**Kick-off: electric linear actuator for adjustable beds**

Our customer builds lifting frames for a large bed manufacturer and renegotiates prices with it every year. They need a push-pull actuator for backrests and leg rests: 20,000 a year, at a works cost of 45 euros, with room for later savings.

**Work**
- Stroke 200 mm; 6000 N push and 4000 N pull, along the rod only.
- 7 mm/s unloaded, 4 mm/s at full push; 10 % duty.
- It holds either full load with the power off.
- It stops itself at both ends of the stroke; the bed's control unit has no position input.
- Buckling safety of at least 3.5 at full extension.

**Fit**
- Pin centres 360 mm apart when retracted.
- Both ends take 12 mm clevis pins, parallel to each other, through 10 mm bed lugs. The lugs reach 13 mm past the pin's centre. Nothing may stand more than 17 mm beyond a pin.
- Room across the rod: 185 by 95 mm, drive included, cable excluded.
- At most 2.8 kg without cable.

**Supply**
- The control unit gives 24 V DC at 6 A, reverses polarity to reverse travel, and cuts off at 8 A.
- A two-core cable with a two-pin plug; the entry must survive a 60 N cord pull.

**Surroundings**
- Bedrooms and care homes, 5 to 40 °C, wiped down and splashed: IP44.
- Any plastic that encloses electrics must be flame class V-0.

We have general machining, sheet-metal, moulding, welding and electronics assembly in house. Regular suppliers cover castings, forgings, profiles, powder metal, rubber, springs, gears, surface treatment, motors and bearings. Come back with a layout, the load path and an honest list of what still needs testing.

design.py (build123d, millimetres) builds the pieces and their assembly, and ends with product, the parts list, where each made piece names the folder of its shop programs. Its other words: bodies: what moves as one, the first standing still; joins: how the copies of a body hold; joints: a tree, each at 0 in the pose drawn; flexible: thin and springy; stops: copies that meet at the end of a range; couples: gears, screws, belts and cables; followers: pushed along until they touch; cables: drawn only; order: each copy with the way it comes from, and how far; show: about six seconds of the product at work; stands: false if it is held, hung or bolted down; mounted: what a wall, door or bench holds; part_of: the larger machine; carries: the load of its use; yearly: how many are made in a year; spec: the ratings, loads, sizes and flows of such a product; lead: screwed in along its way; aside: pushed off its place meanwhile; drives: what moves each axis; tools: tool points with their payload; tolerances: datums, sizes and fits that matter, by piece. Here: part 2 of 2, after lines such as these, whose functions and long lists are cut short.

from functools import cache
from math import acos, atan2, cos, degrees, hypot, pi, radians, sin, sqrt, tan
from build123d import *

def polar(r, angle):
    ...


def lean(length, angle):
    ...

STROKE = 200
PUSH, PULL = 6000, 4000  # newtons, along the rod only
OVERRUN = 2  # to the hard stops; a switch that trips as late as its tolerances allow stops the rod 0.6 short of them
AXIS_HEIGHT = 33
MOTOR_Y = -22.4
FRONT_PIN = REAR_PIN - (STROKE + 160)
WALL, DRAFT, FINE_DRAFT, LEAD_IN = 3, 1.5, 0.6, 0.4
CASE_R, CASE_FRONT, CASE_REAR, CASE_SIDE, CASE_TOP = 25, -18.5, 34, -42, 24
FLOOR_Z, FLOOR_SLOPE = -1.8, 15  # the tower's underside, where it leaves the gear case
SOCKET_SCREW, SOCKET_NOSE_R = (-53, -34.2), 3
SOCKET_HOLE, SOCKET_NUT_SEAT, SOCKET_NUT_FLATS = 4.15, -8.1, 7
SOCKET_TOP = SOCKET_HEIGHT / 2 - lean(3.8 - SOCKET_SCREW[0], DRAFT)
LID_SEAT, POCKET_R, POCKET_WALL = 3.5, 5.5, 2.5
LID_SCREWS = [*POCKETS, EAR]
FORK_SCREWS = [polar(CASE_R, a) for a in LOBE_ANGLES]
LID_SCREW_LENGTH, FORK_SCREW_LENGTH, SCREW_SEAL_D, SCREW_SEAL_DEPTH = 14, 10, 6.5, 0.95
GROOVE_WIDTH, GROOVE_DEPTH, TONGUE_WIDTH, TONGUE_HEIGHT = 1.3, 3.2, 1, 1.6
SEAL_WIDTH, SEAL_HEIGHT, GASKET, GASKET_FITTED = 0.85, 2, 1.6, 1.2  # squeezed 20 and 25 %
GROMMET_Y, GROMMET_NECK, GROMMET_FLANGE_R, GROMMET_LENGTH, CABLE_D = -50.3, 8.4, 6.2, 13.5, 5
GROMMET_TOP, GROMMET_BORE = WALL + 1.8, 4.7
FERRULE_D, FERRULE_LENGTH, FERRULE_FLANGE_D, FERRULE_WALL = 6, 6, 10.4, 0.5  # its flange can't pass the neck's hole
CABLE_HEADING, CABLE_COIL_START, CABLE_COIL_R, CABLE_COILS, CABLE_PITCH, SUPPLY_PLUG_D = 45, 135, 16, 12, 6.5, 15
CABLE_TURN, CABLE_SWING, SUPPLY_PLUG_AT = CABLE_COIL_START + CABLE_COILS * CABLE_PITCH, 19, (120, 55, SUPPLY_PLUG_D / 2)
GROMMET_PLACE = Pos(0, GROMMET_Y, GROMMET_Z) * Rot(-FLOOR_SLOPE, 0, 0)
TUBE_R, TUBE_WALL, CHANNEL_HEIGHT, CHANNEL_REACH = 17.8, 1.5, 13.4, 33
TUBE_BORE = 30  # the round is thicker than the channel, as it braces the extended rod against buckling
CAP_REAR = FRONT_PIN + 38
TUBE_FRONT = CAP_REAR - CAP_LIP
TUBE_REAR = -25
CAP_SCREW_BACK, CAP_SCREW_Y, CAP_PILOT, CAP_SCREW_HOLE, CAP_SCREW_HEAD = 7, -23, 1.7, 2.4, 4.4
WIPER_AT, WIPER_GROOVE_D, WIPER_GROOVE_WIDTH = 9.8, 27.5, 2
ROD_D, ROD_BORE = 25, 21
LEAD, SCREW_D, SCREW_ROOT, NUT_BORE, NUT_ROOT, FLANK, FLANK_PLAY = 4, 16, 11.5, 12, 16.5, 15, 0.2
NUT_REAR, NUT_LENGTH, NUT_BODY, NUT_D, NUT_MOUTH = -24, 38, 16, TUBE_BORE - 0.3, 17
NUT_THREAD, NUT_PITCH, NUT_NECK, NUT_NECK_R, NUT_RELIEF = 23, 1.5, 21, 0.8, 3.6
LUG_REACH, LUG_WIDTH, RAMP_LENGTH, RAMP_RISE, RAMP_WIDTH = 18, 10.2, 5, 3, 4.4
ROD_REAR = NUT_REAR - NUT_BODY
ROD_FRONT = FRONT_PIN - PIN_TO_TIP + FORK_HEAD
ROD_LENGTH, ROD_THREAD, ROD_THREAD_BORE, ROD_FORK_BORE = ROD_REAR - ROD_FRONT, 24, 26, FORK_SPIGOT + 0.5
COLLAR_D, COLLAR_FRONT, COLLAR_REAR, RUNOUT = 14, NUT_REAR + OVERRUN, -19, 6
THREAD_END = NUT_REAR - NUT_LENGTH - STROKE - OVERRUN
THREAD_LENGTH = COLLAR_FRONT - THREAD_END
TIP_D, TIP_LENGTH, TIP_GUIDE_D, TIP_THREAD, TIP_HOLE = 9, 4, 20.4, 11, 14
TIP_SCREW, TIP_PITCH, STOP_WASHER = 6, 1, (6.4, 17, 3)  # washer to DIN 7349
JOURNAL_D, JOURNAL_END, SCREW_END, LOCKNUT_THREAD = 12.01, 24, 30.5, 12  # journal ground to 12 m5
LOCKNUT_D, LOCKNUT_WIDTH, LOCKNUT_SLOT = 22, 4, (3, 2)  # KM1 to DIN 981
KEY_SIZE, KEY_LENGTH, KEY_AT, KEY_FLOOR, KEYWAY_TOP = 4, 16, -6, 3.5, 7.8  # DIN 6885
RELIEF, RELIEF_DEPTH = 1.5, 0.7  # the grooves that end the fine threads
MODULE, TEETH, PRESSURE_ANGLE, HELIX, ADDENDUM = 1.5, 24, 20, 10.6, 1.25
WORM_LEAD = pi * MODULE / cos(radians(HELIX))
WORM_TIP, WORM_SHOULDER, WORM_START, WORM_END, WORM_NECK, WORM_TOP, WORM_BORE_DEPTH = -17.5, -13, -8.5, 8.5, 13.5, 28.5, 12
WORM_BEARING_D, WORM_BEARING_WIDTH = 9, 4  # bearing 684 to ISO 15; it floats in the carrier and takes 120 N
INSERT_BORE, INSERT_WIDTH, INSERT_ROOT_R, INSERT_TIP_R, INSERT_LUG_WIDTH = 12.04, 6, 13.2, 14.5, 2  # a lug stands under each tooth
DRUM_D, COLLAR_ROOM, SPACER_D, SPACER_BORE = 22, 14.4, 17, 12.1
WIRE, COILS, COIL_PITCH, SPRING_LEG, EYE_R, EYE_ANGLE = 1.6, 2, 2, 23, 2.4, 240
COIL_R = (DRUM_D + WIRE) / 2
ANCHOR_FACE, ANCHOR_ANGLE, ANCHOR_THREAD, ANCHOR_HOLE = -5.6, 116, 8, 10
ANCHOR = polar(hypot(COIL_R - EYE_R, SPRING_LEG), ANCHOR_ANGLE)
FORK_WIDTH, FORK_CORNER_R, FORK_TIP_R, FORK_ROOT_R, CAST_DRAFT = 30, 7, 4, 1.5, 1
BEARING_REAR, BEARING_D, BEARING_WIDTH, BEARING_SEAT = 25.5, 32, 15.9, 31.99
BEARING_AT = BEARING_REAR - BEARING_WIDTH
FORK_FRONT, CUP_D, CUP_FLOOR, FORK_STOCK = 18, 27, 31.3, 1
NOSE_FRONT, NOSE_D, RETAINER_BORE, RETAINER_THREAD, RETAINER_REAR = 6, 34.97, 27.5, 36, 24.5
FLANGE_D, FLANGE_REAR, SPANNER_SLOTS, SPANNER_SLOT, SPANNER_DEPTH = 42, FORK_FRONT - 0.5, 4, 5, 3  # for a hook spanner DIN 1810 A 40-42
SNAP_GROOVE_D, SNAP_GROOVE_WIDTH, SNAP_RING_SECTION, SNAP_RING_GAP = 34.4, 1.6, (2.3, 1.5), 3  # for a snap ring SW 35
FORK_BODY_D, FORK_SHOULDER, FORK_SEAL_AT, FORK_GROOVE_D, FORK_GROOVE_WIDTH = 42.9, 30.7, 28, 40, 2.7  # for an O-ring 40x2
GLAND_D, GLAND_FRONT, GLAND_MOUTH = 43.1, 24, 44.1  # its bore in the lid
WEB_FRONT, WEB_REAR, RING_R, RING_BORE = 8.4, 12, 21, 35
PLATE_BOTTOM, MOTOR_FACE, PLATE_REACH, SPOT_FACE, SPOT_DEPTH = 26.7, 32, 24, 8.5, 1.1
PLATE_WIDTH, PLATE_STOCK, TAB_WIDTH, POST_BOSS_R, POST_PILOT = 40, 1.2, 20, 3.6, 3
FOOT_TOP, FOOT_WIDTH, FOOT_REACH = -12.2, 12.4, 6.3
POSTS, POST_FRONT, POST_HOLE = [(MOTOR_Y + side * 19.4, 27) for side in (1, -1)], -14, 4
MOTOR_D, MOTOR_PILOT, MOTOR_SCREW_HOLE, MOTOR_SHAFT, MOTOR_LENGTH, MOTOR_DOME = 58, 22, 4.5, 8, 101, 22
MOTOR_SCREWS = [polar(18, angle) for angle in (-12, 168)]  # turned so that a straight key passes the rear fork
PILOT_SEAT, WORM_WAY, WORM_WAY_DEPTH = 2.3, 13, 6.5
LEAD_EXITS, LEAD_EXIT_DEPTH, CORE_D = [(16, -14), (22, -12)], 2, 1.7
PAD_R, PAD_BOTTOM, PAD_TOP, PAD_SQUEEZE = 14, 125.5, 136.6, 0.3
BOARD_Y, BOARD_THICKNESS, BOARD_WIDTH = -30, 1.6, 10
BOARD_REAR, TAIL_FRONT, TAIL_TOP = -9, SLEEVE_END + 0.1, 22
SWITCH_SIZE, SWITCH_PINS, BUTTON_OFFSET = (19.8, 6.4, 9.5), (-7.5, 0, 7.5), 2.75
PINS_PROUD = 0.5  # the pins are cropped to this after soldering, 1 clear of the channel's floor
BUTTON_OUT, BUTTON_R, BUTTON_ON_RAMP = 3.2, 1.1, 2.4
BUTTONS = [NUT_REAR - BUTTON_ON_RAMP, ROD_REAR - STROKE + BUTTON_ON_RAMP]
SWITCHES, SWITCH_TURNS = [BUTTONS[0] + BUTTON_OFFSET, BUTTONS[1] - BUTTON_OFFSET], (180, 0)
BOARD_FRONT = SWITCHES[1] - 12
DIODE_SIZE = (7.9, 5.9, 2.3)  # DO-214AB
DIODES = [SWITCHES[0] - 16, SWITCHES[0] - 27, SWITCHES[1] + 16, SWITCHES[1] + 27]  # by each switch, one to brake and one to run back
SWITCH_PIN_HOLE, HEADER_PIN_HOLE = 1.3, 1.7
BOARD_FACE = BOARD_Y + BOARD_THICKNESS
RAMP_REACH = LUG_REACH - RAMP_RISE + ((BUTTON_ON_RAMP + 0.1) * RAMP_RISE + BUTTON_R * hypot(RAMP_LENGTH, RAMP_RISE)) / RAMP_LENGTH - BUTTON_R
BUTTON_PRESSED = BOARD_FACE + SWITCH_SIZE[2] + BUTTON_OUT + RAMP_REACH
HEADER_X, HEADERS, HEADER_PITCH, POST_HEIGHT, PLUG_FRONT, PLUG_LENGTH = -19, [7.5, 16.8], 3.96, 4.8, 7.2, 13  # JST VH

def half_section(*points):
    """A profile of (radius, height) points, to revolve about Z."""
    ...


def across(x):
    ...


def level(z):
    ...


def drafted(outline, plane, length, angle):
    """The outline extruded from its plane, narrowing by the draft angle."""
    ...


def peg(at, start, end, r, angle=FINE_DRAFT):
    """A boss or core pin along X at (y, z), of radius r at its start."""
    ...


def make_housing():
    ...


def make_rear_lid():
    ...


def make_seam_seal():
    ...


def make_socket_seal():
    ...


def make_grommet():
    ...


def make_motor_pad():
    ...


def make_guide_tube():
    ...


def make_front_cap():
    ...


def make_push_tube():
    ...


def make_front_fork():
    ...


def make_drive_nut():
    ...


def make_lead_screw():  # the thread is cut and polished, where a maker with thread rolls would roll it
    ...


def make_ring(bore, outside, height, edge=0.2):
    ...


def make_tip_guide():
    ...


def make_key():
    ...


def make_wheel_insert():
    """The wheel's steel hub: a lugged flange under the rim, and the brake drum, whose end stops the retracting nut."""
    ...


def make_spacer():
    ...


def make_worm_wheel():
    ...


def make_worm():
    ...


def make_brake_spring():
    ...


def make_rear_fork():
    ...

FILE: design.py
def make_bearing_retainer():
    """The bearing's sleeve. Its lip takes the pull, its nose centres the carrier, and the rear fork screws over it against the outer ring."""
    bore, seat, nose, groove, flange, r = (d / 2 for d in (RETAINER_BORE, BEARING_SEAT, NOSE_D, SNAP_GROOVE_D, FLANGE_D, RETAINER_THREAD))
    neck, ring = r - RELIEF_DEPTH, WEB_FRONT - SNAP_GROOVE_WIDTH
    with BuildPart() as retainer:
        revolve(half_section((bore, NOSE_FRONT), (nose - 0.3, NOSE_FRONT), (nose, NOSE_FRONT + 0.3), (nose, ring), (groove, ring), (groove, WEB_FRONT),
                             (nose, WEB_FRONT), (nose, WEB_REAR), (flange, WEB_REAR), (flange, FLANGE_REAR), (neck, FLANGE_REAR),
                             (neck, FLANGE_REAR + RELIEF), (r, FLANGE_REAR + RELIEF), (r, RETAINER_REAR - 0.6), (r - 0.6, RETAINER_REAR),
                             (seat + LEAD_IN, RETAINER_REAR), (seat, RETAINER_REAR - LEAD_IN), (seat, BEARING_AT), (bore, BEARING_AT)), Axis.Z)
        with BuildSketch(level(WEB_REAR)) as slots:
            with PolarLocations(flange, SPANNER_SLOTS):
                RectangleRounded(2 * SPANNER_DEPTH, SPANNER_SLOT, 1.5)
        extrude(slots.sketch, FLANGE_REAR - WEB_REAR, mode=Mode.SUBTRACT)
    return retainer.part


# ---- Gear carrier. It is cast along X and parted at the web's rear face.
def ring_lead_in():
    return peg((0, 0), WEB_REAR, WEB_REAR - 1.5, RING_BORE / 2 + LEAD_IN, 45)


def carrier_blank():
    parting, top = across(WEB_REAR), MOTOR_FACE + PLATE_STOCK
    front = across(WEB_FRONT)
    with BuildPart() as carrier:
        with BuildSketch(parting) as web:
            Circle(RING_R)
            Polygon((0, WORM_TIP - 0.5), (MOTOR_Y - 6.2, WORM_TIP - 0.5), (MOTOR_Y - 6.2, -11.5), (BOARD_Y - 1.8, -7.5), (BOARD_Y - 1.8, 2.7),
                    (BOARD_Y - 0.3, 3.7), (BOARD_Y - 0.3, 30), (POSTS[0][0], 30), polar(RING_R, 40), align=None)
        add(drafted(web.sketch, parting, WEB_FRONT - WEB_REAR, 2))
        with BuildSketch(parting) as plate:  # motor plate
            with Locations((MOTOR_Y, top)):
                RectangleRounded(PLATE_WIDTH, top - PLATE_BOTTOM, 1.5, align=(Align.CENTER, Align.MAX))
        add(drafted(plate.sketch, parting, POST_FRONT + 1 - WEB_REAR, DRAFT))
        with BuildSketch(parting) as tabs:  # for the motor screws
            with Locations((MOTOR_Y, top)):
                RectangleRounded(TAB_WIDTH, top - PLATE_BOTTOM, 1.5, align=(Align.CENTER, Align.MAX))
        for end in (PLATE_REACH, -PLATE_REACH):
            add(drafted(tabs.sketch, parting, end - WEB_REAR, DRAFT))
        with BuildSketch(front) as foot:  # holds the worm's bearing
            with Locations((MOTOR_Y, FOOT_TOP)):
                RectangleRounded(FOOT_WIDTH, FOOT_TOP - WORM_TIP + 0.2, 1, align=(Align.CENTER, Align.MAX))
        add(drafted(foot.sketch, front, -FOOT_REACH - WEB_FRONT, CAST_DRAFT))
        with BuildSketch(front) as finger:  # stops the board and keeps the leads off the worm
            with Locations((BOARD_Y - 0.1, -2.2)):
                RectangleRounded(3, 9.4, 1)
        add(drafted(finger.sketch, front, BOARD_REAR + 0.3 - WEB_FRONT, CAST_DRAFT))
        with BuildSketch(front) as anchor:  # boss for the brake spring's eye
            with Locations((ANCHOR[0], ANCHOR[1] + 2.5)):
                SlotCenterToCenter(5, 7.4, rotation=90)
            Polygon(ANCHOR, (ANCHOR[0] + 2, ANCHOR[1] - 2.5), (POSTS[0][0] + 1, POSTS[0][1] - 3.5), (POSTS[0][0] + 1, 29), (ANCHOR[0], 29), align=None)
        add(drafted(anchor.sketch, front, ANCHOR_FACE - WEB_FRONT, DRAFT))
        add([peg(at, WEB_REAR, POST_FRONT, 4.6, DRAFT) for at in POSTS])
        add([peg(at, POST_FRONT, WEB_REAR, POST_HOLE / 2 + 0.4, CAST_DRAFT) for at in POSTS], mode=Mode.SUBTRACT)
        add(peg((0, 0), WEB_FRONT, WEB_REAR, RING_BORE / 2 - 0.25, 3), mode=Mode.SUBTRACT)
        add(ring_lead_in(), mode=Mode.SUBTRACT)
    return carrier.part


def make_gear_carrier():
    upward = (Align.CENTER, Align.CENTER, Align.MIN)
    with BuildPart() as carrier:
        add(carrier_blank())
        split(bisect_by=level(MOTOR_FACE), keep=Keep.BOTTOM)
        with Locations(across(WEB_REAR)):
            Hole(RING_BORE / 2, 4)
        with Locations((0, MOTOR_Y, MOTOR_FACE)):
            CounterBoreHole(WORM_WAY / 2, MOTOR_PILOT / 2, PILOT_SEAT, WORM_WAY_DEPTH)
            Cone(MOTOR_PILOT / 2, MOTOR_PILOT / 2 + 2 * LEAD_IN, 2 * LEAD_IN, mode=Mode.SUBTRACT)
        with Locations((0, MOTOR_Y, FOOT_TOP)):
            Hole(WORM_BEARING_D / 2, 8)
        with Locations((0, MOTOR_Y, WORM_TIP - LEAD_IN)):
            Cone(WORM_BEARING_D / 2 + 2 * LEAD_IN, WORM_BEARING_D / 2, 2 * LEAD_IN, align=upward, mode=Mode.SUBTRACT)
        for x, y in MOTOR_SCREWS:
            with Locations(Plane((x, MOTOR_Y + y, PLATE_BOTTOM), z_dir=(0, 0, -1))):
                Cylinder(SPOT_FACE / 2, 2 * SPOT_DEPTH, mode=Mode.SUBTRACT)
                Hole(MOTOR_SCREW_HOLE / 2, 8)
        with Locations(across(ANCHOR_FACE) * Pos(*ANCHOR)):
            Cylinder(1.25, ANCHOR_HOLE, align=upward, mode=Mode.SUBTRACT)
            Cylinder(1.5, ANCHOR_THREAD, align=upward, mode=Mode.SUBTRACT)
    return carrier.part


# ---- Switch board. Its local Y points down, its top faces the nut.
BOARD_OUTLINE = [(BOARD_FRONT, BOARD_WIDTH / 2), (BOARD_FRONT, -BOARD_WIDTH / 2), (TAIL_FRONT - 0.3, -BOARD_WIDTH / 2),
                 (TAIL_FRONT, -BOARD_WIDTH / 2 - 0.3), (TAIL_FRONT, -TAIL_TOP), (BOARD_REAR, -TAIL_TOP), (BOARD_REAR, BOARD_WIDTH / 2)]


def make_switch_board():
    with BuildPart() as board:
        with BuildSketch():
            Polygon(*BOARD_OUTLINE, align=None)
            with Locations(*[(x + pin, 0) for x in SWITCHES for pin in SWITCH_PINS]):
                Circle(SWITCH_PIN_HOLE / 2, mode=Mode.SUBTRACT)
            with Locations(*[(HEADER_X, side * HEADER_PITCH / 2 - z) for z in HEADERS for side in (1, -1)]):
                Circle(HEADER_PIN_HOLE / 2, mode=Mode.SUBTRACT)
        extrude(amount=BOARD_THICKNESS, dir=(0, 0, 1))
    return board.part


# ---- Bought parts
def make_motor():
    """The dome is open over the shaft's end, so that an anvil backs the shaft while the worm and its bearing are pressed on."""
    r, shaft, pilot, dome = MOTOR_D / 2, MOTOR_SHAFT / 2 + 0.02, MOTOR_PILOT / 2 - 0.02, MOTOR_DOME / 2
    with BuildPart() as motor:
        revolve(half_section((shaft, -2), (pilot - 0.4, -2), (pilot, -1.6), (pilot, 0), (r - 1, 0), (r, 1), (r, 12), (r - 0.6, 12.5), (r, 13), (r, 77),
                             (r - 1.5, 79), (21, 83), (20, 90), (18, 92), (dome, 92.5), (dome, MOTOR_LENGTH - 1), (dome - 1, MOTOR_LENGTH),
                             (shaft, MOTOR_LENGTH), (shaft, 76.1), (20.5, 76.1), (20.5, 5.9), (shaft, 5.9)), Axis.Z)
        with BuildSketch():
            with Locations(*MOTOR_SCREWS):
                Circle(2)
        extrude(amount=8, mode=Mode.SUBTRACT)
        with BuildSketch():
            with Locations(*LEAD_EXITS):
                Circle(CORE_D / 2 + 0.1)
        extrude(amount=LEAD_EXIT_DEPTH, mode=Mode.SUBTRACT)
    return motor.part


def make_motor_rotor():
    r = MOTOR_SHAFT / 2
    with BuildPart() as rotor:
        revolve(half_section((0, -13.5), (r - 0.5, -13.5), (r, -12.7), (r, 6), (9, 6), (9, 18), (16, 19), (18, 26), (20, 26), (20, 68), (18, 68),
                             (15, 75), (7, 75), (7, 76), (r, 76), (r, MOTOR_LENGTH - 1), (0, MOTOR_LENGTH - 1)), Axis.Z)
    return rotor.part


def make_screw(d, length, head_d, head_h, drive, point=0.4, flange=0.0):
    """drive: the key's size across flats, or 0 for a cross recess. A head as high as d is a cap head, a lower one is domed."""
    r, head = d / 2, head_d / 2
    crown = [(head, head_h - 0.4), (head - 0.4, head_h)] if head_h >= d else [(head, 0.5 * head_h), (0.87 * head, 0.8 * head_h), (0.6 * head, head_h)]
    washer = [(flange / 2, 0), (flange / 2, 1.1), (head, 1.6)] if flange else [(head, 0)]
    with BuildPart() as screw:
        revolve(half_section((0, -length), (max(r - point, 0.35), -length), (r, point - length), (r, 0), *washer, *crown, (0, head_h)), Axis.Z)
        with BuildSketch(level(head_h)):
            if drive:
                RegularPolygon(drive / 2, 6, major_radius=False)
            else:
                Rectangle(0.55 * head_d, 0.22 * d)
                Rectangle(0.22 * d, 0.55 * head_d)
        extrude(amount=-0.6 * head_h, mode=Mode.SUBTRACT)
    return screw.part


def make_cap_screw():
    head = CAP_SCREW_HEAD / 2
    with BuildPart() as screw:
        revolve(half_section((0, -9.5), (0.3, -9.5), (1.1, -8), (1.1, 1.1 - head), (head, 0), (0, 0)), Axis.Z)
        Box(2.2, 0.5, 1.6, mode=Mode.SUBTRACT)
        Box(0.5, 2.2, 1.6, mode=Mode.SUBTRACT)
    return screw.part


def make_hex_nut(d, flats, height):
    bore, face, corner = d / 2, 0.48 * flats, 0.6 * flats
    bevel = lean(corner - face, 30)
    with BuildPart() as nut:
        with BuildSketch():
            RegularPolygon(flats / 2, 6, major_radius=False)
        extrude(amount=height)
        revolve(half_section((bore, 0), (face, 0), (corner, bevel), (corner, height - bevel), (face, height), (bore, height)), Axis.Z,
                mode=Mode.INTERSECT)
    return nut.part


def make_locknut():
    bore, face, r = LOCKNUT_THREAD / 2, SPACER_D / 2, LOCKNUT_D / 2
    width, depth = LOCKNUT_SLOT
    with BuildPart() as nut:
        revolve(half_section((bore, 0), (face, 0), (r, lean(r - face, 30)), (r, LOCKNUT_WIDTH), (bore, LOCKNUT_WIDTH)), Axis.Z)
        with PolarLocations(r, 4):
            Box(2 * depth, width, 2 * LOCKNUT_WIDTH, mode=Mode.SUBTRACT)
    return nut.part


def make_snap_ring():
    depth, thickness = SNAP_RING_SECTION
    with BuildPart() as ring:
        with BuildSketch():
            Circle(SNAP_GROOVE_D / 2 + depth)
            Circle(SNAP_GROOVE_D / 2, mode=Mode.SUBTRACT)
            Rectangle(SNAP_GROOVE_D, SNAP_RING_GAP, align=(Align.MIN, Align.CENTER), mode=Mode.SUBTRACT)
        extrude(amount=thickness)
    return ring.part


def make_cord_ferrule():
    """Its origin is the underside of its flange."""
    bore, r, flange = CABLE_D / 2, FERRULE_D / 2, FERRULE_FLANGE_D / 2
    with BuildPart() as ferrule:
        revolve(half_section((bore, -FERRULE_LENGTH), (r, -FERRULE_LENGTH), (r, 0), (flange, 0), (flange, FERRULE_WALL), (bore, FERRULE_WALL)), Axis.Z)
    return ferrule.part


def make_end_switch():
    length, width, height = SWITCH_SIZE
    with BuildPart() as switch:
        with BuildSketch():
            Rectangle(length, width)
        extrude(amount=height)
        with Locations((BUTTON_OFFSET, 0, height)):
            Box(2.5, 3, 4, mode=Mode.SUBTRACT)
        with Locations((BUTTON_OFFSET, 0, height - 1.6)):
            Box(3.7, 4.2, BUTTON_OUT + 0.8, align=(Align.CENTER, Align.CENTER, Align.MAX), mode=Mode.SUBTRACT)
        with Locations((-4.75, 0, 2.8), (4.75, 0, 2.8)):
            Cylinder(1.15, width, rotation=(90, 0, 0), mode=Mode.SUBTRACT)
        with BuildSketch():
            with Locations(*[(x, 0) for x in SWITCH_PINS]):
                Rectangle(0.9, 0.6)
        extrude(amount=-BOARD_THICKNESS - PINS_PROUD)
    return switch.part


def make_switch_button():
    """Its origin is its tip."""
    with BuildPart() as button:
        Box(2 * BUTTON_R + 0.2, 2.9, BUTTON_OUT + 2.4, align=(Align.CENTER, Align.CENTER, Align.MAX))
        fillet(button.edges().filter_by(Axis.Y).group_by(Axis.Z)[-1], BUTTON_R)
        with Locations((0, 0, -BUTTON_OUT - 2)):
            Box(3.6, 4.1, 0.8)
    return button.part


def make_diode():
    length, width, height = DIODE_SIZE
    upward = (Align.CENTER, Align.CENTER, Align.MIN)
    with BuildPart() as diode:
        Box(length - 1, width, height, align=upward)
        Box(length, 3, 1.3, align=upward)  # terminals
    return diode.part


def make_header():
    with BuildPart() as header:
        with Locations((PLUG_FRONT, 0, 0)):
            Box(3.2, 7.9, 9, align=(Align.MAX, Align.CENTER, Align.MIN))
        with Locations((PLUG_FRONT, 0, 8.1)):  # lock tab, which keys the plug
            Box(6.2, 5.8, 0.9, align=(Align.MIN, Align.CENTER, Align.MIN))
        for y in (HEADER_PITCH / 2, -HEADER_PITCH / 2):
            with Locations((-0.57, y, POST_HEIGHT + 0.57)):
                Box(15.4, 1.14, 1.14, align=(Align.MIN, Align.CENTER, Align.MAX))
                Box(1.14, 1.14, POST_HEIGHT + 3, align=(Align.MIN, Align.CENTER, Align.MAX))
    return header.part


def make_lead_plug():
    with BuildPart() as plug:
        Box(PLUG_LENGTH, 7.9, 6.4, align=(Align.MIN, Align.CENTER, Align.CENTER))
        with Locations((0, HEADER_PITCH / 2, 0), (0, -HEADER_PITCH / 2, 0)):
            Box(17, 1.12, 1.12, mode=Mode.SUBTRACT)
    return plug.part


def make_supply_plug():
    r = SUPPLY_PLUG_D / 2
    with BuildPart() as plug:
        revolve(half_section((0, 0), (3.6, 0), (5, 14), (r, 17), (r, 36), (r - 1.5, 36), (r - 1.5, 44), (0, 44)), Axis.Z)
        with BuildSketch(level(44)):
            Rectangle(4.5, 1.4)
            with Locations((0, -3.5)):
                Circle(0.75)
        extrude(amount=9)
    return plug.part


# ---- Places
CENTRE = Pos(0, 0, AXIS_HEIGHT) * Rot(0, 0, 90)
MOTOR_PLACE = CENTRE * Pos(0, MOTOR_Y, MOTOR_FACE)
WORM_BEARING_PLACE = CENTRE * Pos(0, MOTOR_Y, WORM_SHOULDER - WORM_BEARING_WIDTH)
SPRING_TURN = -ANCHOR_ANGLE + 90 - degrees(atan2(-SPRING_LEG, COIL_R - EYE_R))
CABLE_LAY = CENTRE * Pos(0, GROMMET_Y - 5, -AXIS_HEIGHT) * Rot(0, 0, CABLE_HEADING)


def forward(x, y=0, z=0):
    return CENTRE * Pos(x, y, z) * Rot(0, -90, 0)


def rearward(x, y=0, z=0):
    return CENTRE * Pos(x, y, z) * Rot(0, 90, 0)


def on_board(x, height):
    return CENTRE * Pos(x, BOARD_FACE + height, 0) * Rot(-90, 0, 0)


def behind_board(x, z, height=0):
    return CENTRE * Pos(x, BOARD_Y - height, z) * Rot(90, 0, 0)


def heading(x, y, z):
    return [-y, x, z]


def point(x, y=0, z=0):
    return heading(x, y, z + AXIS_HEIGHT)


if __name__ == "__main__":
    lid_screw, fork_screw = (make_screw(3.5, length, 7.8, 3.8, 0, point=0.8, flange=9.8) for length in (LID_SCREW_LENGTH, FORK_SCREW_LENGTH))
    carrier_screw = make_screw(3.5, 38, 6.6, 2.9, 0, point=2.8)
    motor_screw, socket_seal, diode = make_screw(4, 10, 7, 4, 3), make_socket_seal(), make_diode()
    end_switch, button, header, lead_plug = make_end_switch(), make_switch_button(), make_header(), make_lead_plug()
    assembly = Compound(children=[
        CENTRE * make_housing(),  # Housing-1
        CENTRE * make_rear_lid(),  # Rear lid-1
        CENTRE * Pos(-GROOVE_DEPTH, 0, 0) * make_seam_seal(),  # Seam seal-1
        *[rearward(LID_SEAT, *at) * lid_screw for at in LID_SCREWS],  # Lid screw
        *[rearward(LID_SEAT - SCREW_SEAL_DEPTH / 2, *at) * Torus(2.35, 0.6) for at in LID_SCREWS],  # Screw seal
        *[rearward(CASE_REAR, *at) * fork_screw for at in FORK_SCREWS],  # Fork screw
        CENTRE * GROMMET_PLACE * make_grommet(),  # Grommet-1
        CENTRE * GROMMET_PLACE * Pos(0, 0, GROMMET_TOP) * make_cord_ferrule(),  # Cord ferrule-1
        *[forward(x) * socket_seal for x in (TUBE_REAR + GASKET_FITTED, TUBE_FRONT)],  # Socket seal
        forward(TUBE_REAR) * make_guide_tube(),  # Guide tube-1
        CENTRE * Pos(*SOCKET_SCREW, SOCKET_TOP) * make_screw(4, 20, 8, 3.1, 0),  # Socket screw-1
        CENTRE * Pos(*SOCKET_SCREW, SOCKET_NUT_SEAT) * Rot(180, 0, 0) * make_hex_nut(4, SOCKET_NUT_FLATS, 2),  # Socket nut-1
        forward(CAP_REAR) * make_front_cap(),  # Front cap-1
        forward(CAP_REAR - WIPER_AT) * Torus((ROD_D + WIPER_GROOVE_D) / 4, 0.75),  # Wiper ring-1
        CENTRE * Pos(CAP_REAR + CAP_SCREW_BACK, CAP_SCREW_Y, -CHANNEL_HEIGHT / 2) * Rot(180, 0, 0) * make_cap_screw(),  # Cap screw-1
        forward(ROD_REAR) * make_push_tube(),  # Push tube-1
        forward(ROD_FRONT) * make_front_fork(),  # Front fork-1
        forward(NUT_REAR) * make_drive_nut(),  # Drive nut-1
        forward(COLLAR_FRONT) * make_lead_screw(),  # Lead screw-1
        forward(THREAD_END) * make_tip_guide(),  # Tip guide-1
        forward(THREAD_END - TIP_LENGTH) * make_ring(*STOP_WASHER),  # Stop washer-1
        forward(THREAD_END - TIP_LENGTH - STOP_WASHER[2]) * make_screw(TIP_SCREW, 12, 10.5, 3.3, 4),  # Tip screw-1
        CENTRE * Pos(KEY_AT, 0, KEY_FLOOR) * make_key(),  # Key-1
        rearward(0) * Rot(0, 0, 180) * make_wheel_insert(),  # Wheel insert-1
        rearward(0) * Rot(0, 0, 90) * make_worm_wheel(),  # Worm wheel-1
        rearward(INSERT_WIDTH / 2) * make_spacer(),  # Spacer-1
        rearward(BEARING_AT) * make_ring(12, 18, BEARING_WIDTH, 0.6),  # Bearing inner ring-1
        rearward(BEARING_AT) * make_ring(18.1, BEARING_D, BEARING_WIDTH, 0.6),  # Bearing outer ring-1
        rearward(BEARING_REAR) * make_locknut(),  # Locknut-1
        rearward(0) * make_bearing_retainer(),  # Bearing retainer-1
        forward(WEB_FRONT) * make_snap_ring(),  # Snap ring-1
        CENTRE * make_rear_fork(),  # Rear fork-1
        rearward(FORK_SEAL_AT) * Torus((FORK_GROOVE_D + GLAND_D) / 4, 1),  # Fork seal-1
        CENTRE * make_gear_carrier(),  # Gear carrier-1
        *[rearward(WEB_REAR, *at) * carrier_screw for at in POSTS],  # Carrier screw
        forward(ANCHOR_FACE - WIRE / 2) * Rot(0, 0, SPRING_TURN) * make_brake_spring(),  # Brake spring-1
        forward(ANCHOR_FACE - WIRE, *ANCHOR) * make_screw(3, 8, 5.6, 2.4, 0),  # Anchor screw-1
        MOTOR_PLACE * make_motor(),  # Motor-1
        MOTOR_PLACE * make_motor_rotor(),  # Motor rotor-1
        *[CENTRE * Pos(x, MOTOR_Y + y, PLATE_BOTTOM + SPOT_DEPTH) * Rot(180, 0, 0) * motor_screw for x, y in MOTOR_SCREWS],  # Motor screw
        CENTRE * Pos(0, MOTOR_Y, 0) * make_worm(),  # Worm-1
        WORM_BEARING_PLACE * make_ring(4, 5.6, WORM_BEARING_WIDTH, 0.1),  # Worm bearing inner ring-1
        WORM_BEARING_PLACE * make_ring(5.7, WORM_BEARING_D, WORM_BEARING_WIDTH, 0.1),  # Worm bearing outer ring-1
        CENTRE * Pos(0, MOTOR_Y, PAD_BOTTOM) * make_motor_pad(),  # Motor pad-1
        on_board(0, -BOARD_THICKNESS) * make_switch_board(),  # Switch board-1
        *[on_board(x, 0) * Rot(0, 0, turn) * end_switch for x, turn in zip(SWITCHES, SWITCH_TURNS)],  # End switch
        *[on_board(x, 0) * diode for x in DIODES],  # Diode
        on_board(BUTTONS[0], SWITCH_SIZE[2] + BUTTON_OUT - BUTTON_PRESSED) * button,  # Switch button-1
        on_board(BUTTONS[1], SWITCH_SIZE[2] + BUTTON_OUT) * button,  # Switch button-2
        *[behind_board(HEADER_X, z) * header for z in HEADERS],  # Header
        *[behind_board(HEADER_X + PLUG_FRONT, z, POST_HEIGHT) * lead_plug for z in HEADERS],  # Lead plug
        CABLE_LAY * Pos(SUPPLY_PLUG_AT) * Rot(0, -90, 0) * make_supply_plug(),  # Supply plug-1
    ])


def made(folder, material, finish, **more):
    return {"folder": folder, "material": material, "finish": finish, **more}


def thread(male, d, pitch, start, end):
    return {"male": male, "d": d, "pitch": pitch, "from": start, "to": end}


def shell_screw(length, grams):
    return {"bought": f"flange-head thread-forming screw for plastics 3.5x{length}, cross recess", "finish": "zinc steel", "material": "steel",
            "grams": grams, "threads": [thread(True, 3.5, -1.6, [0, 0, 0], [0, 0, -length])]}


def lead(finish, *points):
    """A 0.75 mm2 core inside the housing, through (place, direction) pairs."""
    return {"d": CORE_D, "finish": finish, "through": [["frame", point(*at), way] for at, way in points]}


def coiled_cable():
    """From the inner face of the grommet, under the gear case and along the floor to the supply plug."""
    def stop(place, at, way):
        return ["frame", list((place * Pos(*at)).position), list((place * Pos(*way)).position - place.position)]

    low, grommet = CABLE_D / 2 + 0.1, CENTRE * GROMMET_PLACE
    stops = [stop(grommet, (0, 0, GROMMET_TOP + FERRULE_WALL), (0, 0, -1)), stop(grommet, (0, 0, -GROMMET_LENGTH), (0, 0, -1)),
             stop(CABLE_LAY, (16, 0, low), (1, 0, 0)), stop(CABLE_LAY, (CABLE_COIL_START - 75, 0, low), (1, 0, 0)),
             stop(CABLE_LAY, (CABLE_COIL_START - 20, 0, low), (1, 0, 0))]
    for k in range(4 * CABLE_COILS + 1):
        down, side = polar(CABLE_COIL_R, 90 * k)
        stops.append(stop(CABLE_LAY, (CABLE_COIL_START + k * CABLE_PITCH / 4, CABLE_SWING + side, low + CABLE_COIL_R - down), (CABLE_PITCH / (2 * pi), down, side)))
    stops += [stop(CABLE_LAY, (CABLE_TURN, SUPPLY_PLUG_AT[1] - 22, low), (0, 1, 0)), stop(CABLE_LAY, (CABLE_TURN - 22, SUPPLY_PLUG_AT[1], low), (-1, 0, 0)),
              stop(CABLE_LAY, SUPPLY_PLUG_AT, (-1, 0, 0))]
    return {"d": CABLE_D, "finish": "black rubber", "through": stops}


def thrust(amps, friction):
    """Newtons at the rod, after the worm, the drag, the thread and the lug's rubbing in the channel."""
    flank_r = (SCREW_D - LEAD / 2) / 2
    lever = flank_r * tan(atan2(LEAD, 2 * pi * flank_r) + atan2(friction, cos(radians(FLANK))))
    efficiency = tan(radians(HELIX)) / tan(radians(HELIX) + atan2(friction, cos(radians(PRESSURE_ANGLE))))
    torque = TORQUE_CONSTANT * (amps - IDLE_AMPS) * TEETH * efficiency - DRAG
    return round(torque / lever - friction * torque / (TUBE_BORE / 2), -1)


PLUG_BACK, PLUG_Y = HEADER_X + PLUG_FRONT + PLUG_LENGTH, BOARD_Y - POST_HEIGHT
POLES = [(PLUG_BACK, PLUG_Y, z + side * HEADER_PITCH / 2) for z in HEADERS for side in (-1, 1)]
CORES = [tuple((GROMMET_PLACE * Pos(x, 0, GROMMET_TOP + FERRULE_WALL)).position) for x in (-0.9, 0.9)]
MOTOR_LEADS = [(x, MOTOR_Y + y, MOTOR_FACE + LEAD_EXIT_DEPTH) for x, y in LEAD_EXITS]
INWARD = heading(0, sin(radians(FLOOR_SLOPE)), cos(radians(FLOOR_SLOPE)))
FRONT, REAR, UP, DOWN = heading(-1, 0, 0), heading(1, 0, 0), [0, 0, 1], [0, 0, -1]
MOTOR_SIDE, ROD_SIDE = heading(0, -1, 0), heading(0, 1, 0)
GREASE = "PAO grease with PTFE, NLGI 2, safe on acetal and EPDM"
FRICTION = 0.08  # acetal on polished steel in that grease, in the nut and the worm gear alike
TORQUE_CONSTANT, IDLE_AMPS, RATED_AMPS, CUT_OFF_AMPS = 87.5, 0.3, 6, 8  # N mm an ampere, and amperes
DRAG = 320  # N mm: the slack brake spring's 240 and the bearing's 80
MOTOR = ("brushed DC motor 24 V 6 A 144 W input, 58 mm can, 0.5 N m at 1440 rpm, with thermal cut-out and flying leads, "
         f"shaft {MOTOR_SHAFT} h6, clockwise seen from the shaft with red positive")  # its ball races take the worm's 420 N
BEARING = "double-row angular contact ball bearing 3201-2Z, 12x32x15.9"
SWITCH = "subminiature changeover microswitch 10 A 30 V DC, long-travel plunger, solder pins cropped"

product = {
    "name": "L-shaped 24 V linear actuator, 6000 N",
    "yearly": 20000,
    "lubricant": {"grease": GREASE, "grams": 8, "friction": FRICTION,
                  "on": ["Lead screw-1", "Drive nut-1", "Tip guide-1", "Worm-1", "Worm wheel-1", "Wheel insert-1", "Brake spring-1"]},
    "pieces": {
        "Housing": made("housing", "PA6-GF30 V0", "#2b2a2e plastic"),
        "Rear lid": made("rear_lid", "PA6-GF30 V0", "#2b2a2e plastic"),
        "Seam seal": made("seam_seal", "rubber EPDM", "black rubber"),
        "Socket seal": made("socket_seal", "rubber EPDM", "black rubber"),
        "Grommet": made("grommet", "TPE V0", "black rubber"),
        "Motor pad": made("motor_pad", "rubber EPDM", "black rubber"),
        "Guide tube": made("guide_tube", "aluminium 6063-T6", "anodised aluminium"),
        "Front cap": made("front_cap", "PA6 V0", "black plastic"),  # unfilled, as the rod slides in it
        "Push tube": made("push_tube", "stainless steel 304", "stainless steel", set=True,
                          threads=[thread(False, NUT_THREAD, NUT_PITCH, [0, 0, 0], [0, 0, ROD_THREAD])]),
        "Front fork": made("front_fork", "free-cutting steel 11SMnPb30", "zinc steel"),
        "Drive nut": made("drive_nut", "acetal (POM)", "white plastic",
                          threads=[thread(True, NUT_THREAD, NUT_PITCH, [0, 0, NUT_BODY + NUT_RELIEF], [0, 0, NUT_LENGTH])]),
        "Lead screw": made("lead_screw", "steel C45", "steel"),
        "Tip guide": made("tip_guide", "acetal (POM)", "white plastic"),
        "Spacer": made("spacer", "sintered steel", "steel"),
        "Wheel insert": made("wheel_insert", "sintered steel", "steel"),
        "Worm wheel": made("worm_wheel", "acetal (POM)", "white plastic"),
        "Worm": made("worm", "alloy steel 42CrMo4", "steel"),
        "Brake spring": made("brake_spring", "spring steel", "steel", flexible=True),
        "Bearing retainer": made("bearing_retainer", "free-cutting steel 11SMnPb30", "zinc steel",
                                 threads=[thread(True, RETAINER_THREAD, 1, [0, 0, FLANGE_REAR + RELIEF], [0, 0, RETAINER_REAR])]),
        "Rear fork": made("rear_fork", "aluminium A356", "aluminium",
                          threads=[thread(False, RETAINER_THREAD, 1, [FORK_FRONT, 0, 0], [BEARING_REAR - RELIEF, 0, 0])]),
        "Gear carrier": made("gear_carrier", "aluminium A380", "aluminium"),
        "Switch board": made("switch_board", "FR4", "green plastic"),
        "Motor": {"bought": MOTOR, "finish": "zinc steel", "material": "steel", "grams": 630,
                  "threads": [thread(False, 4, 0.7, [x, y, 0], [x, y, 8]) for x, y in MOTOR_SCREWS]},
        "Motor rotor": {"bought": MOTOR, "finish": "copper", "material": "steel", "grams": 290},
        "Bearing inner ring": {"bought": BEARING, "finish": "steel", "material": "steel", "grams": 17},
        "Bearing outer ring": {"bought": BEARING, "finish": "steel", "material": "steel", "grams": 41},
        "Worm bearing inner ring": {"bought": "BEARING 684"},
        "Worm bearing outer ring": {"bought": "BEARING 684"},
        "Snap ring": {"bought": "snap ring SW 35 for shafts, 2.3x1.5", "finish": "blackened steel", "material": "spring steel", "grams": 3, "flexible": True},
        "Cord ferrule": {"bought": "flanged crimp ferrule for a 5 mm cord, strain relief", "finish": "brass", "material": "brass C260", "grams": 0.7},
        "Key": {"bought": "parallel key DIN 6885 A 4x4x16", "finish": "steel", "material": "steel C45", "grams": 2},
        "Locknut": {"bought": "slotted locknut DIN 981 KM1, M12x1", "finish": "steel", "material": "steel", "grams": 7,
                    "threads": [thread(False, LOCKNUT_THREAD, 1, [0, 0, 0], [0, 0, LOCKNUT_WIDTH])]},
        "Stop washer": {"bought": "thick washer DIN 7349 M6, 6.4x17x3", "finish": "zinc steel", "material": "steel", "grams": 4.5},
        "Tip screw": {"bought": "ISO7380 M6x12"},
        "Motor screw": {"bought": "ISO4762 M4x10"},
        "Anchor screw": {"bought": "ISO7045 M3x8"},
        "Carrier screw": {"bought": "TAPPING 3.5x38"},
        "Socket screw": {"bought": "ISO7045 M4x20"},
        "Socket nut": {"bought": "ISO4035 M4"},
        "Lid screw": shell_screw(LID_SCREW_LENGTH, 2),
        "Fork screw": shell_screw(FORK_SCREW_LENGTH, 1.8),
        # The cap screw's hole lies behind the cap's seal, so it is bought with a sealing coat under its head, which isn't drawn
        "Cap screw": {"bought": "countersunk tapping screw ISO 7050 ST2.2x9.5", "finish": "stainless steel", "material": "stainless steel 304",
                      "grams": 0.3, "threads": [thread(True, 2.2, -0.8, [0, 0, -1.1], [0, 0, -9.5])]},
        "Wiper ring": {"bought": "ORING 25x1.5", "material": "rubber EPDM"},
        "Fork seal": {"bought": "ORING 40x2", "material": "rubber EPDM"},
        "Screw seal": {"bought": "ORING 3.5x1.2", "material": "rubber EPDM"},
        "End switch": {"bought": SWITCH, "finish": "black plastic", "material": "PBT-GF30", "grams": 1.9},
        "Switch button": {"bought": SWITCH, "finish": "red plastic", "material": "acetal (POM)", "grams": 0.1},
        # FR4 is the nearest to the diode's filled epoxy
        "Diode": {"bought": "Schottky diode 8 A 60 V, DO-214AB", "finish": "black plastic", "material": "FR4", "grams": 0.2},
        "Header": {"bought": "header connector JST B2PS-VH, 2 poles, 10 A", "finish": "white plastic", "material": "PA6", "grams": 0.7},
        "Lead plug": {"bought": "crimp plug JST VHR-2N, 2 poles, 10 A", "finish": "white plastic", "material": "PA6", "grams": 0.8},
        "Supply plug": {"bought": "two-pin DC supply plug DIN 41529, 24 V 8 A, moulded on the coiled cable", "finish": "black plastic",
                        "material": "PVC", "grams": 10},
    },
    "bodies": {
        "frame": ["Housing-1"],
        "rod": ["Drive nut-1", "Push tube-1", "Front fork-1"],
        "spindle": ["Lead screw-1", "Tip guide-1", "Stop washer-1", "Tip screw-1", "Key-1", "Wheel insert-1", "Worm wheel-1",
                    "Spacer-1", "Bearing inner ring-1", "Locknut-1"],
        "rotor": ["Motor rotor-1", "Worm-1", "Worm bearing inner ring-1"],
        "rear button": ["Switch button-1"],
        "front button": ["Switch button-2"],
    },
    # Full pull shears the locknut's thread with 39 MPa, the rear fork's with 10 and the drive nut's with 4.5; it stretches the nut's neck with 13.
    # Full push presses the tube's 1 mm wall over its thread with 80 MPa.
    "joins": [
        ["Front fork-1", "Push tube-1", "crimp"],
        ["Worm wheel-1", "Wheel insert-1", "overmould"],
        ["Worm-1", "Motor rotor-1", "press"],
        ["Worm bearing inner ring-1", "Worm-1", "press"],
        ["Bearing outer ring-1", "Bearing retainer-1", "press"],
        ["Snap ring-1", "Bearing retainer-1", "snap"],
        ["Cord ferrule-1", "Grommet-1", "press"],
        ["Bearing inner ring-1", "Lead screw-1", "press"],
        *[[f"{part}-{n}", "Switch board-1", "solder"] for part in ("End switch", "Header") for n in (1, 2)],
        *[[f"Diode-{n + 1}", "Switch board-1", "solder"] for n in range(len(DIODES))],
        *[[f"Lead plug-{n}", f"Header-{n}", "press"] for n in (1, 2)],  # sprung contacts and a thumb latch
    ],
    "tolerances": {"Worm": {"features": [{"at": [0, 0, WORM_TOP - WORM_BORE_DEPTH / 2], "size": "H6"}]}},

    # The two clevis pins, on which the whole actuator swings, belong to the bed.
    "joints": [
        {"name": "stroke", "type": "slide", "on": "frame", "moves": "rod", "at": point(ROD_REAR), "axis": FRONT, "range": [-OVERRUN, STROKE + OVERRUN]},
        {"name": "screw", "type": "hinge", "on": "frame", "moves": "spindle", "at": point(BEARING_AT + BEARING_WIDTH / 2), "axis": REAR},
        {"name": "motor", "type": "hinge", "on": "frame", "moves": "rotor", "at": point(0, MOTOR_Y, MOTOR_FACE), "axis": UP},
        {"name": "rear switch", "type": "slide", "on": "frame", "moves": "rear button", "at": point(BUTTONS[0], -LUG_REACH), "axis": MOTOR_SIDE,
         "range": [-BUTTON_PRESSED, BUTTON_OUT - BUTTON_PRESSED]},
        {"name": "front switch", "type": "slide", "on": "frame", "moves": "front button", "at": point(BUTTONS[1], -LUG_REACH), "axis": MOTOR_SIDE,
         "range": [0, BUTTON_OUT]},
    ],
    "stops": [
        {"joint": "stroke", "at": -OVERRUN, "between": ["Drive nut-1", "Wheel insert-1"]},
        {"joint": "stroke", "at": STROKE + OVERRUN, "between": ["Drive nut-1", "Tip guide-1"]},
    ],
    "couples": [
        {"follows": "screw", "drive": "stroke", "ratio": 360 / LEAD, "between": ["Lead screw-1", "Drive nut-1"]},
        {"follows": "motor", "drive": "screw", "ratio": TEETH, "between": ["Worm-1", "Worm wheel-1"]},
    ],
    "followers": [
        {"joint": "rear switch", "between": ["Switch button-1", "Drive nut-1"], "toward": -1},
        {"joint": "front switch", "between": ["Switch button-2", "Drive nut-1"], "toward": -1},
    ],
    # Greased, the rod gives 6300 N at 6 A and 4 mm/s; 2520 rpm unloaded give 7 mm/s. At friction 0.11 it needs 7.5 A for 6000 N.
    # Unpowered, full push turns the screw back with 0.3 N m; the motor's friction holds 1.2 N m through the worm, the wrap spring 1.1 more.
    # The spring slips on its hardened, greased drum at 0.8 to 1.7 N m (friction 0.10 to 0.15), and at 3.5 dry; the wheel gives 8.1 to lower against it.
    # The spring is a passive brake against push alone; pull, 0.2 N m, is held without it
    "drives": [{"joint": "stroke", "by": ["Motor-1", "Motor rotor-1"], "rated": PUSH, "peak": thrust(CUT_OFF_AMPS, FRICTION), "speed": 7, "brake": True}],
    "tools": [{"on": "Front fork-1", "at": point(FRONT_PIN), "payload_kg": round(PUSH / 9.81)}],  # a thrust, never a side load
    # Supply: one rail, 24 V DC and 6 A, from the bed's control unit, which reverses it and cuts it off at 8 A.
    # Coiled cable, 2 x 0.75 mm2: supply plug to grommet; its cores go on to Header-1 (J1).
    # The ferrule is crimped on the sheath and bears on the shells through the grommet's head: 2 MPa at a cord pull of 60 N.
    # Motor, 24 V 6 A: its flying leads end in the keyed Lead plug-2 on Header-2 (J2), in series with both end switches (10 A) on the board.
    # Brown is on J1.1, blue on J1.2, black on J2.1 and red on J2.2: brown positive extends the rod, and the front switch stops it.
    # A tripped switch shorts the motor through an 8 A diode (12 A for 12 ms), which stops the rod in 0.2 mm.
    # Each switch is bridged by an 8 A diode, which lets the motor run back off it. The brake needs no current.
    "cables": [
        coiled_cable(),
        lead("brown plastic", (CORES[0], INWARD), ((8, -43, 13.5), heading(1, 0.1, 0)), ((19, -41.5, 14.5), REAR),
             ((25, -38.2, 10), heading(0, 0.6, -0.8)), ((19, PLUG_Y, POLES[0][2]), FRONT), (POLES[0], FRONT)),
        lead("blue plastic", (CORES[1], INWARD), ((7.5, -46, 10.3), heading(1, 0, -0.1)), ((13, -46.4, 9.4), REAR),
             ((19, -40.6, 9.4), heading(0, 1, 0)), ((13, PLUG_Y, POLES[1][2]), FRONT), (POLES[1], FRONT)),
        lead("black plastic", (POLES[2], REAR), ((12, PLUG_Y, POLES[2][2]), REAR), (MOTOR_LEADS[1], UP)),
        lead("red plastic", (POLES[3], REAR), ((8, PLUG_Y, POLES[3][2]), REAR), (MOTOR_LEADS[0], UP)),
    ],
    "order": [
        {"group": "gear head", "steps": [
            {"put": ["Gear carrier-1"]},
            {"put": ["Bearing retainer-1"], "from": REAR, "travel": 25},
            {"put": ["Snap ring-1"], "from": FRONT, "travel": 35},
            {"put": ["Bearing inner ring-1", "Bearing outer ring-1"], "from": REAR, "travel": 20}]},
        {"group": "drive", "steps": [
            {"put": ["Lead screw-1"]},
            {"put": ["Key-1"], "from": UP, "travel": 10},
            {"group": "wheel", "steps": [
                {"put": ["Wheel insert-1"]},
                {"put": ["Worm wheel-1"], "from": REAR, "travel": 12}]},  # it is moulded over the insert
            {"put": ["@wheel"], "from": REAR, "travel": 55},
            {"put": ["Spacer-1"], "from": REAR, "travel": 30},
            {"put": ["@gear head"], "from": REAR, "travel": 60},  # the journal is its pilot, the spacer its stop
            {"put": ["Locknut-1"], "from": REAR, "travel": 10},
            {"put": ["Rear fork-1"], "from": REAR, "travel": 25},  # 35 N m, against a hook spanner on the retainer's open flange
            {"put": ["Fork seal-1"], "from": REAR, "travel": 40},
            {"put": ["Brake spring-1"], "from": FRONT, "travel": 10 - THREAD_END},  # 0.5 g of grease on the drum
            {"put": ["Anchor screw-1"], "from": FRONT, "travel": 25},
            {"group": "motor with worm", "steps": [
                {"put": ["Motor-1", "Motor rotor-1"]},
                {"put": ["Worm-1"], "from": DOWN, "travel": 15}]},  # up to 7 kN under the hub, with the shaft's rear end on an anvil
            {"put": ["@motor with worm"], "from": UP, "travel": 55, "lead": WORM_LEAD, "at": point(0, MOTOR_Y)},  # 2.5 g of grease on the teeth
            {"put": ["Motor screw-1", "Motor screw-2"], "from": DOWN, "travel": 15},
            {"put": ["Worm bearing inner ring-1", "Worm bearing outer ring-1"], "from": DOWN, "travel": 10},
            {"put": ["Motor pad-1"], "from": UP, "travel": 12},
            {"put": ["Drive nut-1"], "from": FRONT, "travel": THREAD_LENGTH + 8, "lead": LEAD, "at": point(0)},  # 5 g of grease on thread and lug
            {"put": ["Tip guide-1"], "from": FRONT, "travel": 10},
            {"put": ["Stop washer-1"], "from": FRONT, "travel": 10},
            {"put": ["Tip screw-1"], "from": FRONT, "travel": 15},
            {"put": ["Push tube-1"], "from": FRONT, "travel": ROD_LENGTH},
            {"put": ["Front fork-1"], "from": FRONT, "travel": 20}]},
        {"put": ["Housing-1"]},
        {"put": ["Socket seal-1"], "from": FRONT, "travel": 40},
        {"put": ["Guide tube-1"], "from": FRONT, "travel": 40},
        {"put": ["Socket nut-1"], "from": DOWN, "travel": 20},
        {"put": ["Socket screw-1"], "from": UP, "travel": 25},
        {"group": "switch rail", "steps": [
            {"put": ["Switch board-1"]},
            {"put": [f"Diode-{n + 1}" for n in range(len(DIODES))], "from": ROD_SIDE, "travel": 8},
            {"put": ["End switch-1", "Switch button-1"], "from": ROD_SIDE, "travel": 8},
            {"put": ["End switch-2", "Switch button-2"], "from": ROD_SIDE, "travel": 8},
            {"put": ["Header-1", "Header-2"], "from": MOTOR_SIDE, "travel": 8}]},
        {"put": ["@switch rail"], "from": REAR, "travel": 5 - BOARD_FRONT},
        {"put": ["@drive"], "from": REAR, "travel": 20 - FRONT_PIN, "aside": {"Switch button-1": heading(0, RAMP_REACH - LUG_REACH - 0.1, 0)}},
        {"put": ["Carrier screw-1", "Carrier screw-2"], "from": REAR, "travel": 45},
        {"put": ["Lead plug-1", "Lead plug-2"], "from": REAR, "travel": 30},
        {"put": ["Seam seal-1"], "from": REAR, "travel": 75},
        {"group": "cord entry", "steps": [  # they come on the cable, as do the supply plug and its lead plug
            {"put": ["Grommet-1"]},
            {"put": ["Cord ferrule-1"], "from": INWARD, "travel": 8}]},
        {"put": ["@cord entry"], "from": REAR, "travel": 15},
        {"put": ["Supply plug-1"], "from": UP, "travel": 20},
        {"put": ["Rear lid-1"], "from": REAR, "travel": 70},
        {"put": [f"Screw seal-{n + 1}" for n in range(len(LID_SCREWS))], "from": REAR, "travel": 40},
        {"put": [f"Lid screw-{n + 1}" for n in range(len(LID_SCREWS))], "from": REAR, "travel": 50},
        {"put": [f"Fork screw-{n + 1}" for n in range(len(FORK_SCREWS))], "from": REAR, "travel": 20},
        {"group": "cap", "steps": [
            {"put": ["Front cap-1"]},
            {"put": ["Socket seal-2"], "from": REAR, "travel": 25},
            {"put": ["Wiper ring-1"], "from": FRONT, "travel": 8}]},
        {"put": ["@cap"], "from": FRONT, "travel": 75},
        {"put": ["Cap screw-1"], "from": DOWN, "travel": 12},
    ],
    "show": [
        {"move": {"stroke": STROKE}, "seconds": 3, "steady": True},
        {"move": {"stroke": 0}, "seconds": 3, "steady": True},
    ],
    "carries": [{"on": ["Front fork-1"], "newtons": PUSH, "way": REAR}, {"on": ["Front fork-1"], "newtons": PULL, "way": FRONT}],
    "stands": False,
    "mounted": ["Rear fork-1"],
    "part_of": "adjustable bed",
    "spec": {
        "grams": 2500, "volts": 24, "watts": 144, "ip": 44,
        "work": [{"drive": "stroke", "by": "motor", "out": "stroke", "travel": STROKE, "newtons": PUSH, "rated": thrust(RATED_AMPS, FRICTION)}],
    },
}
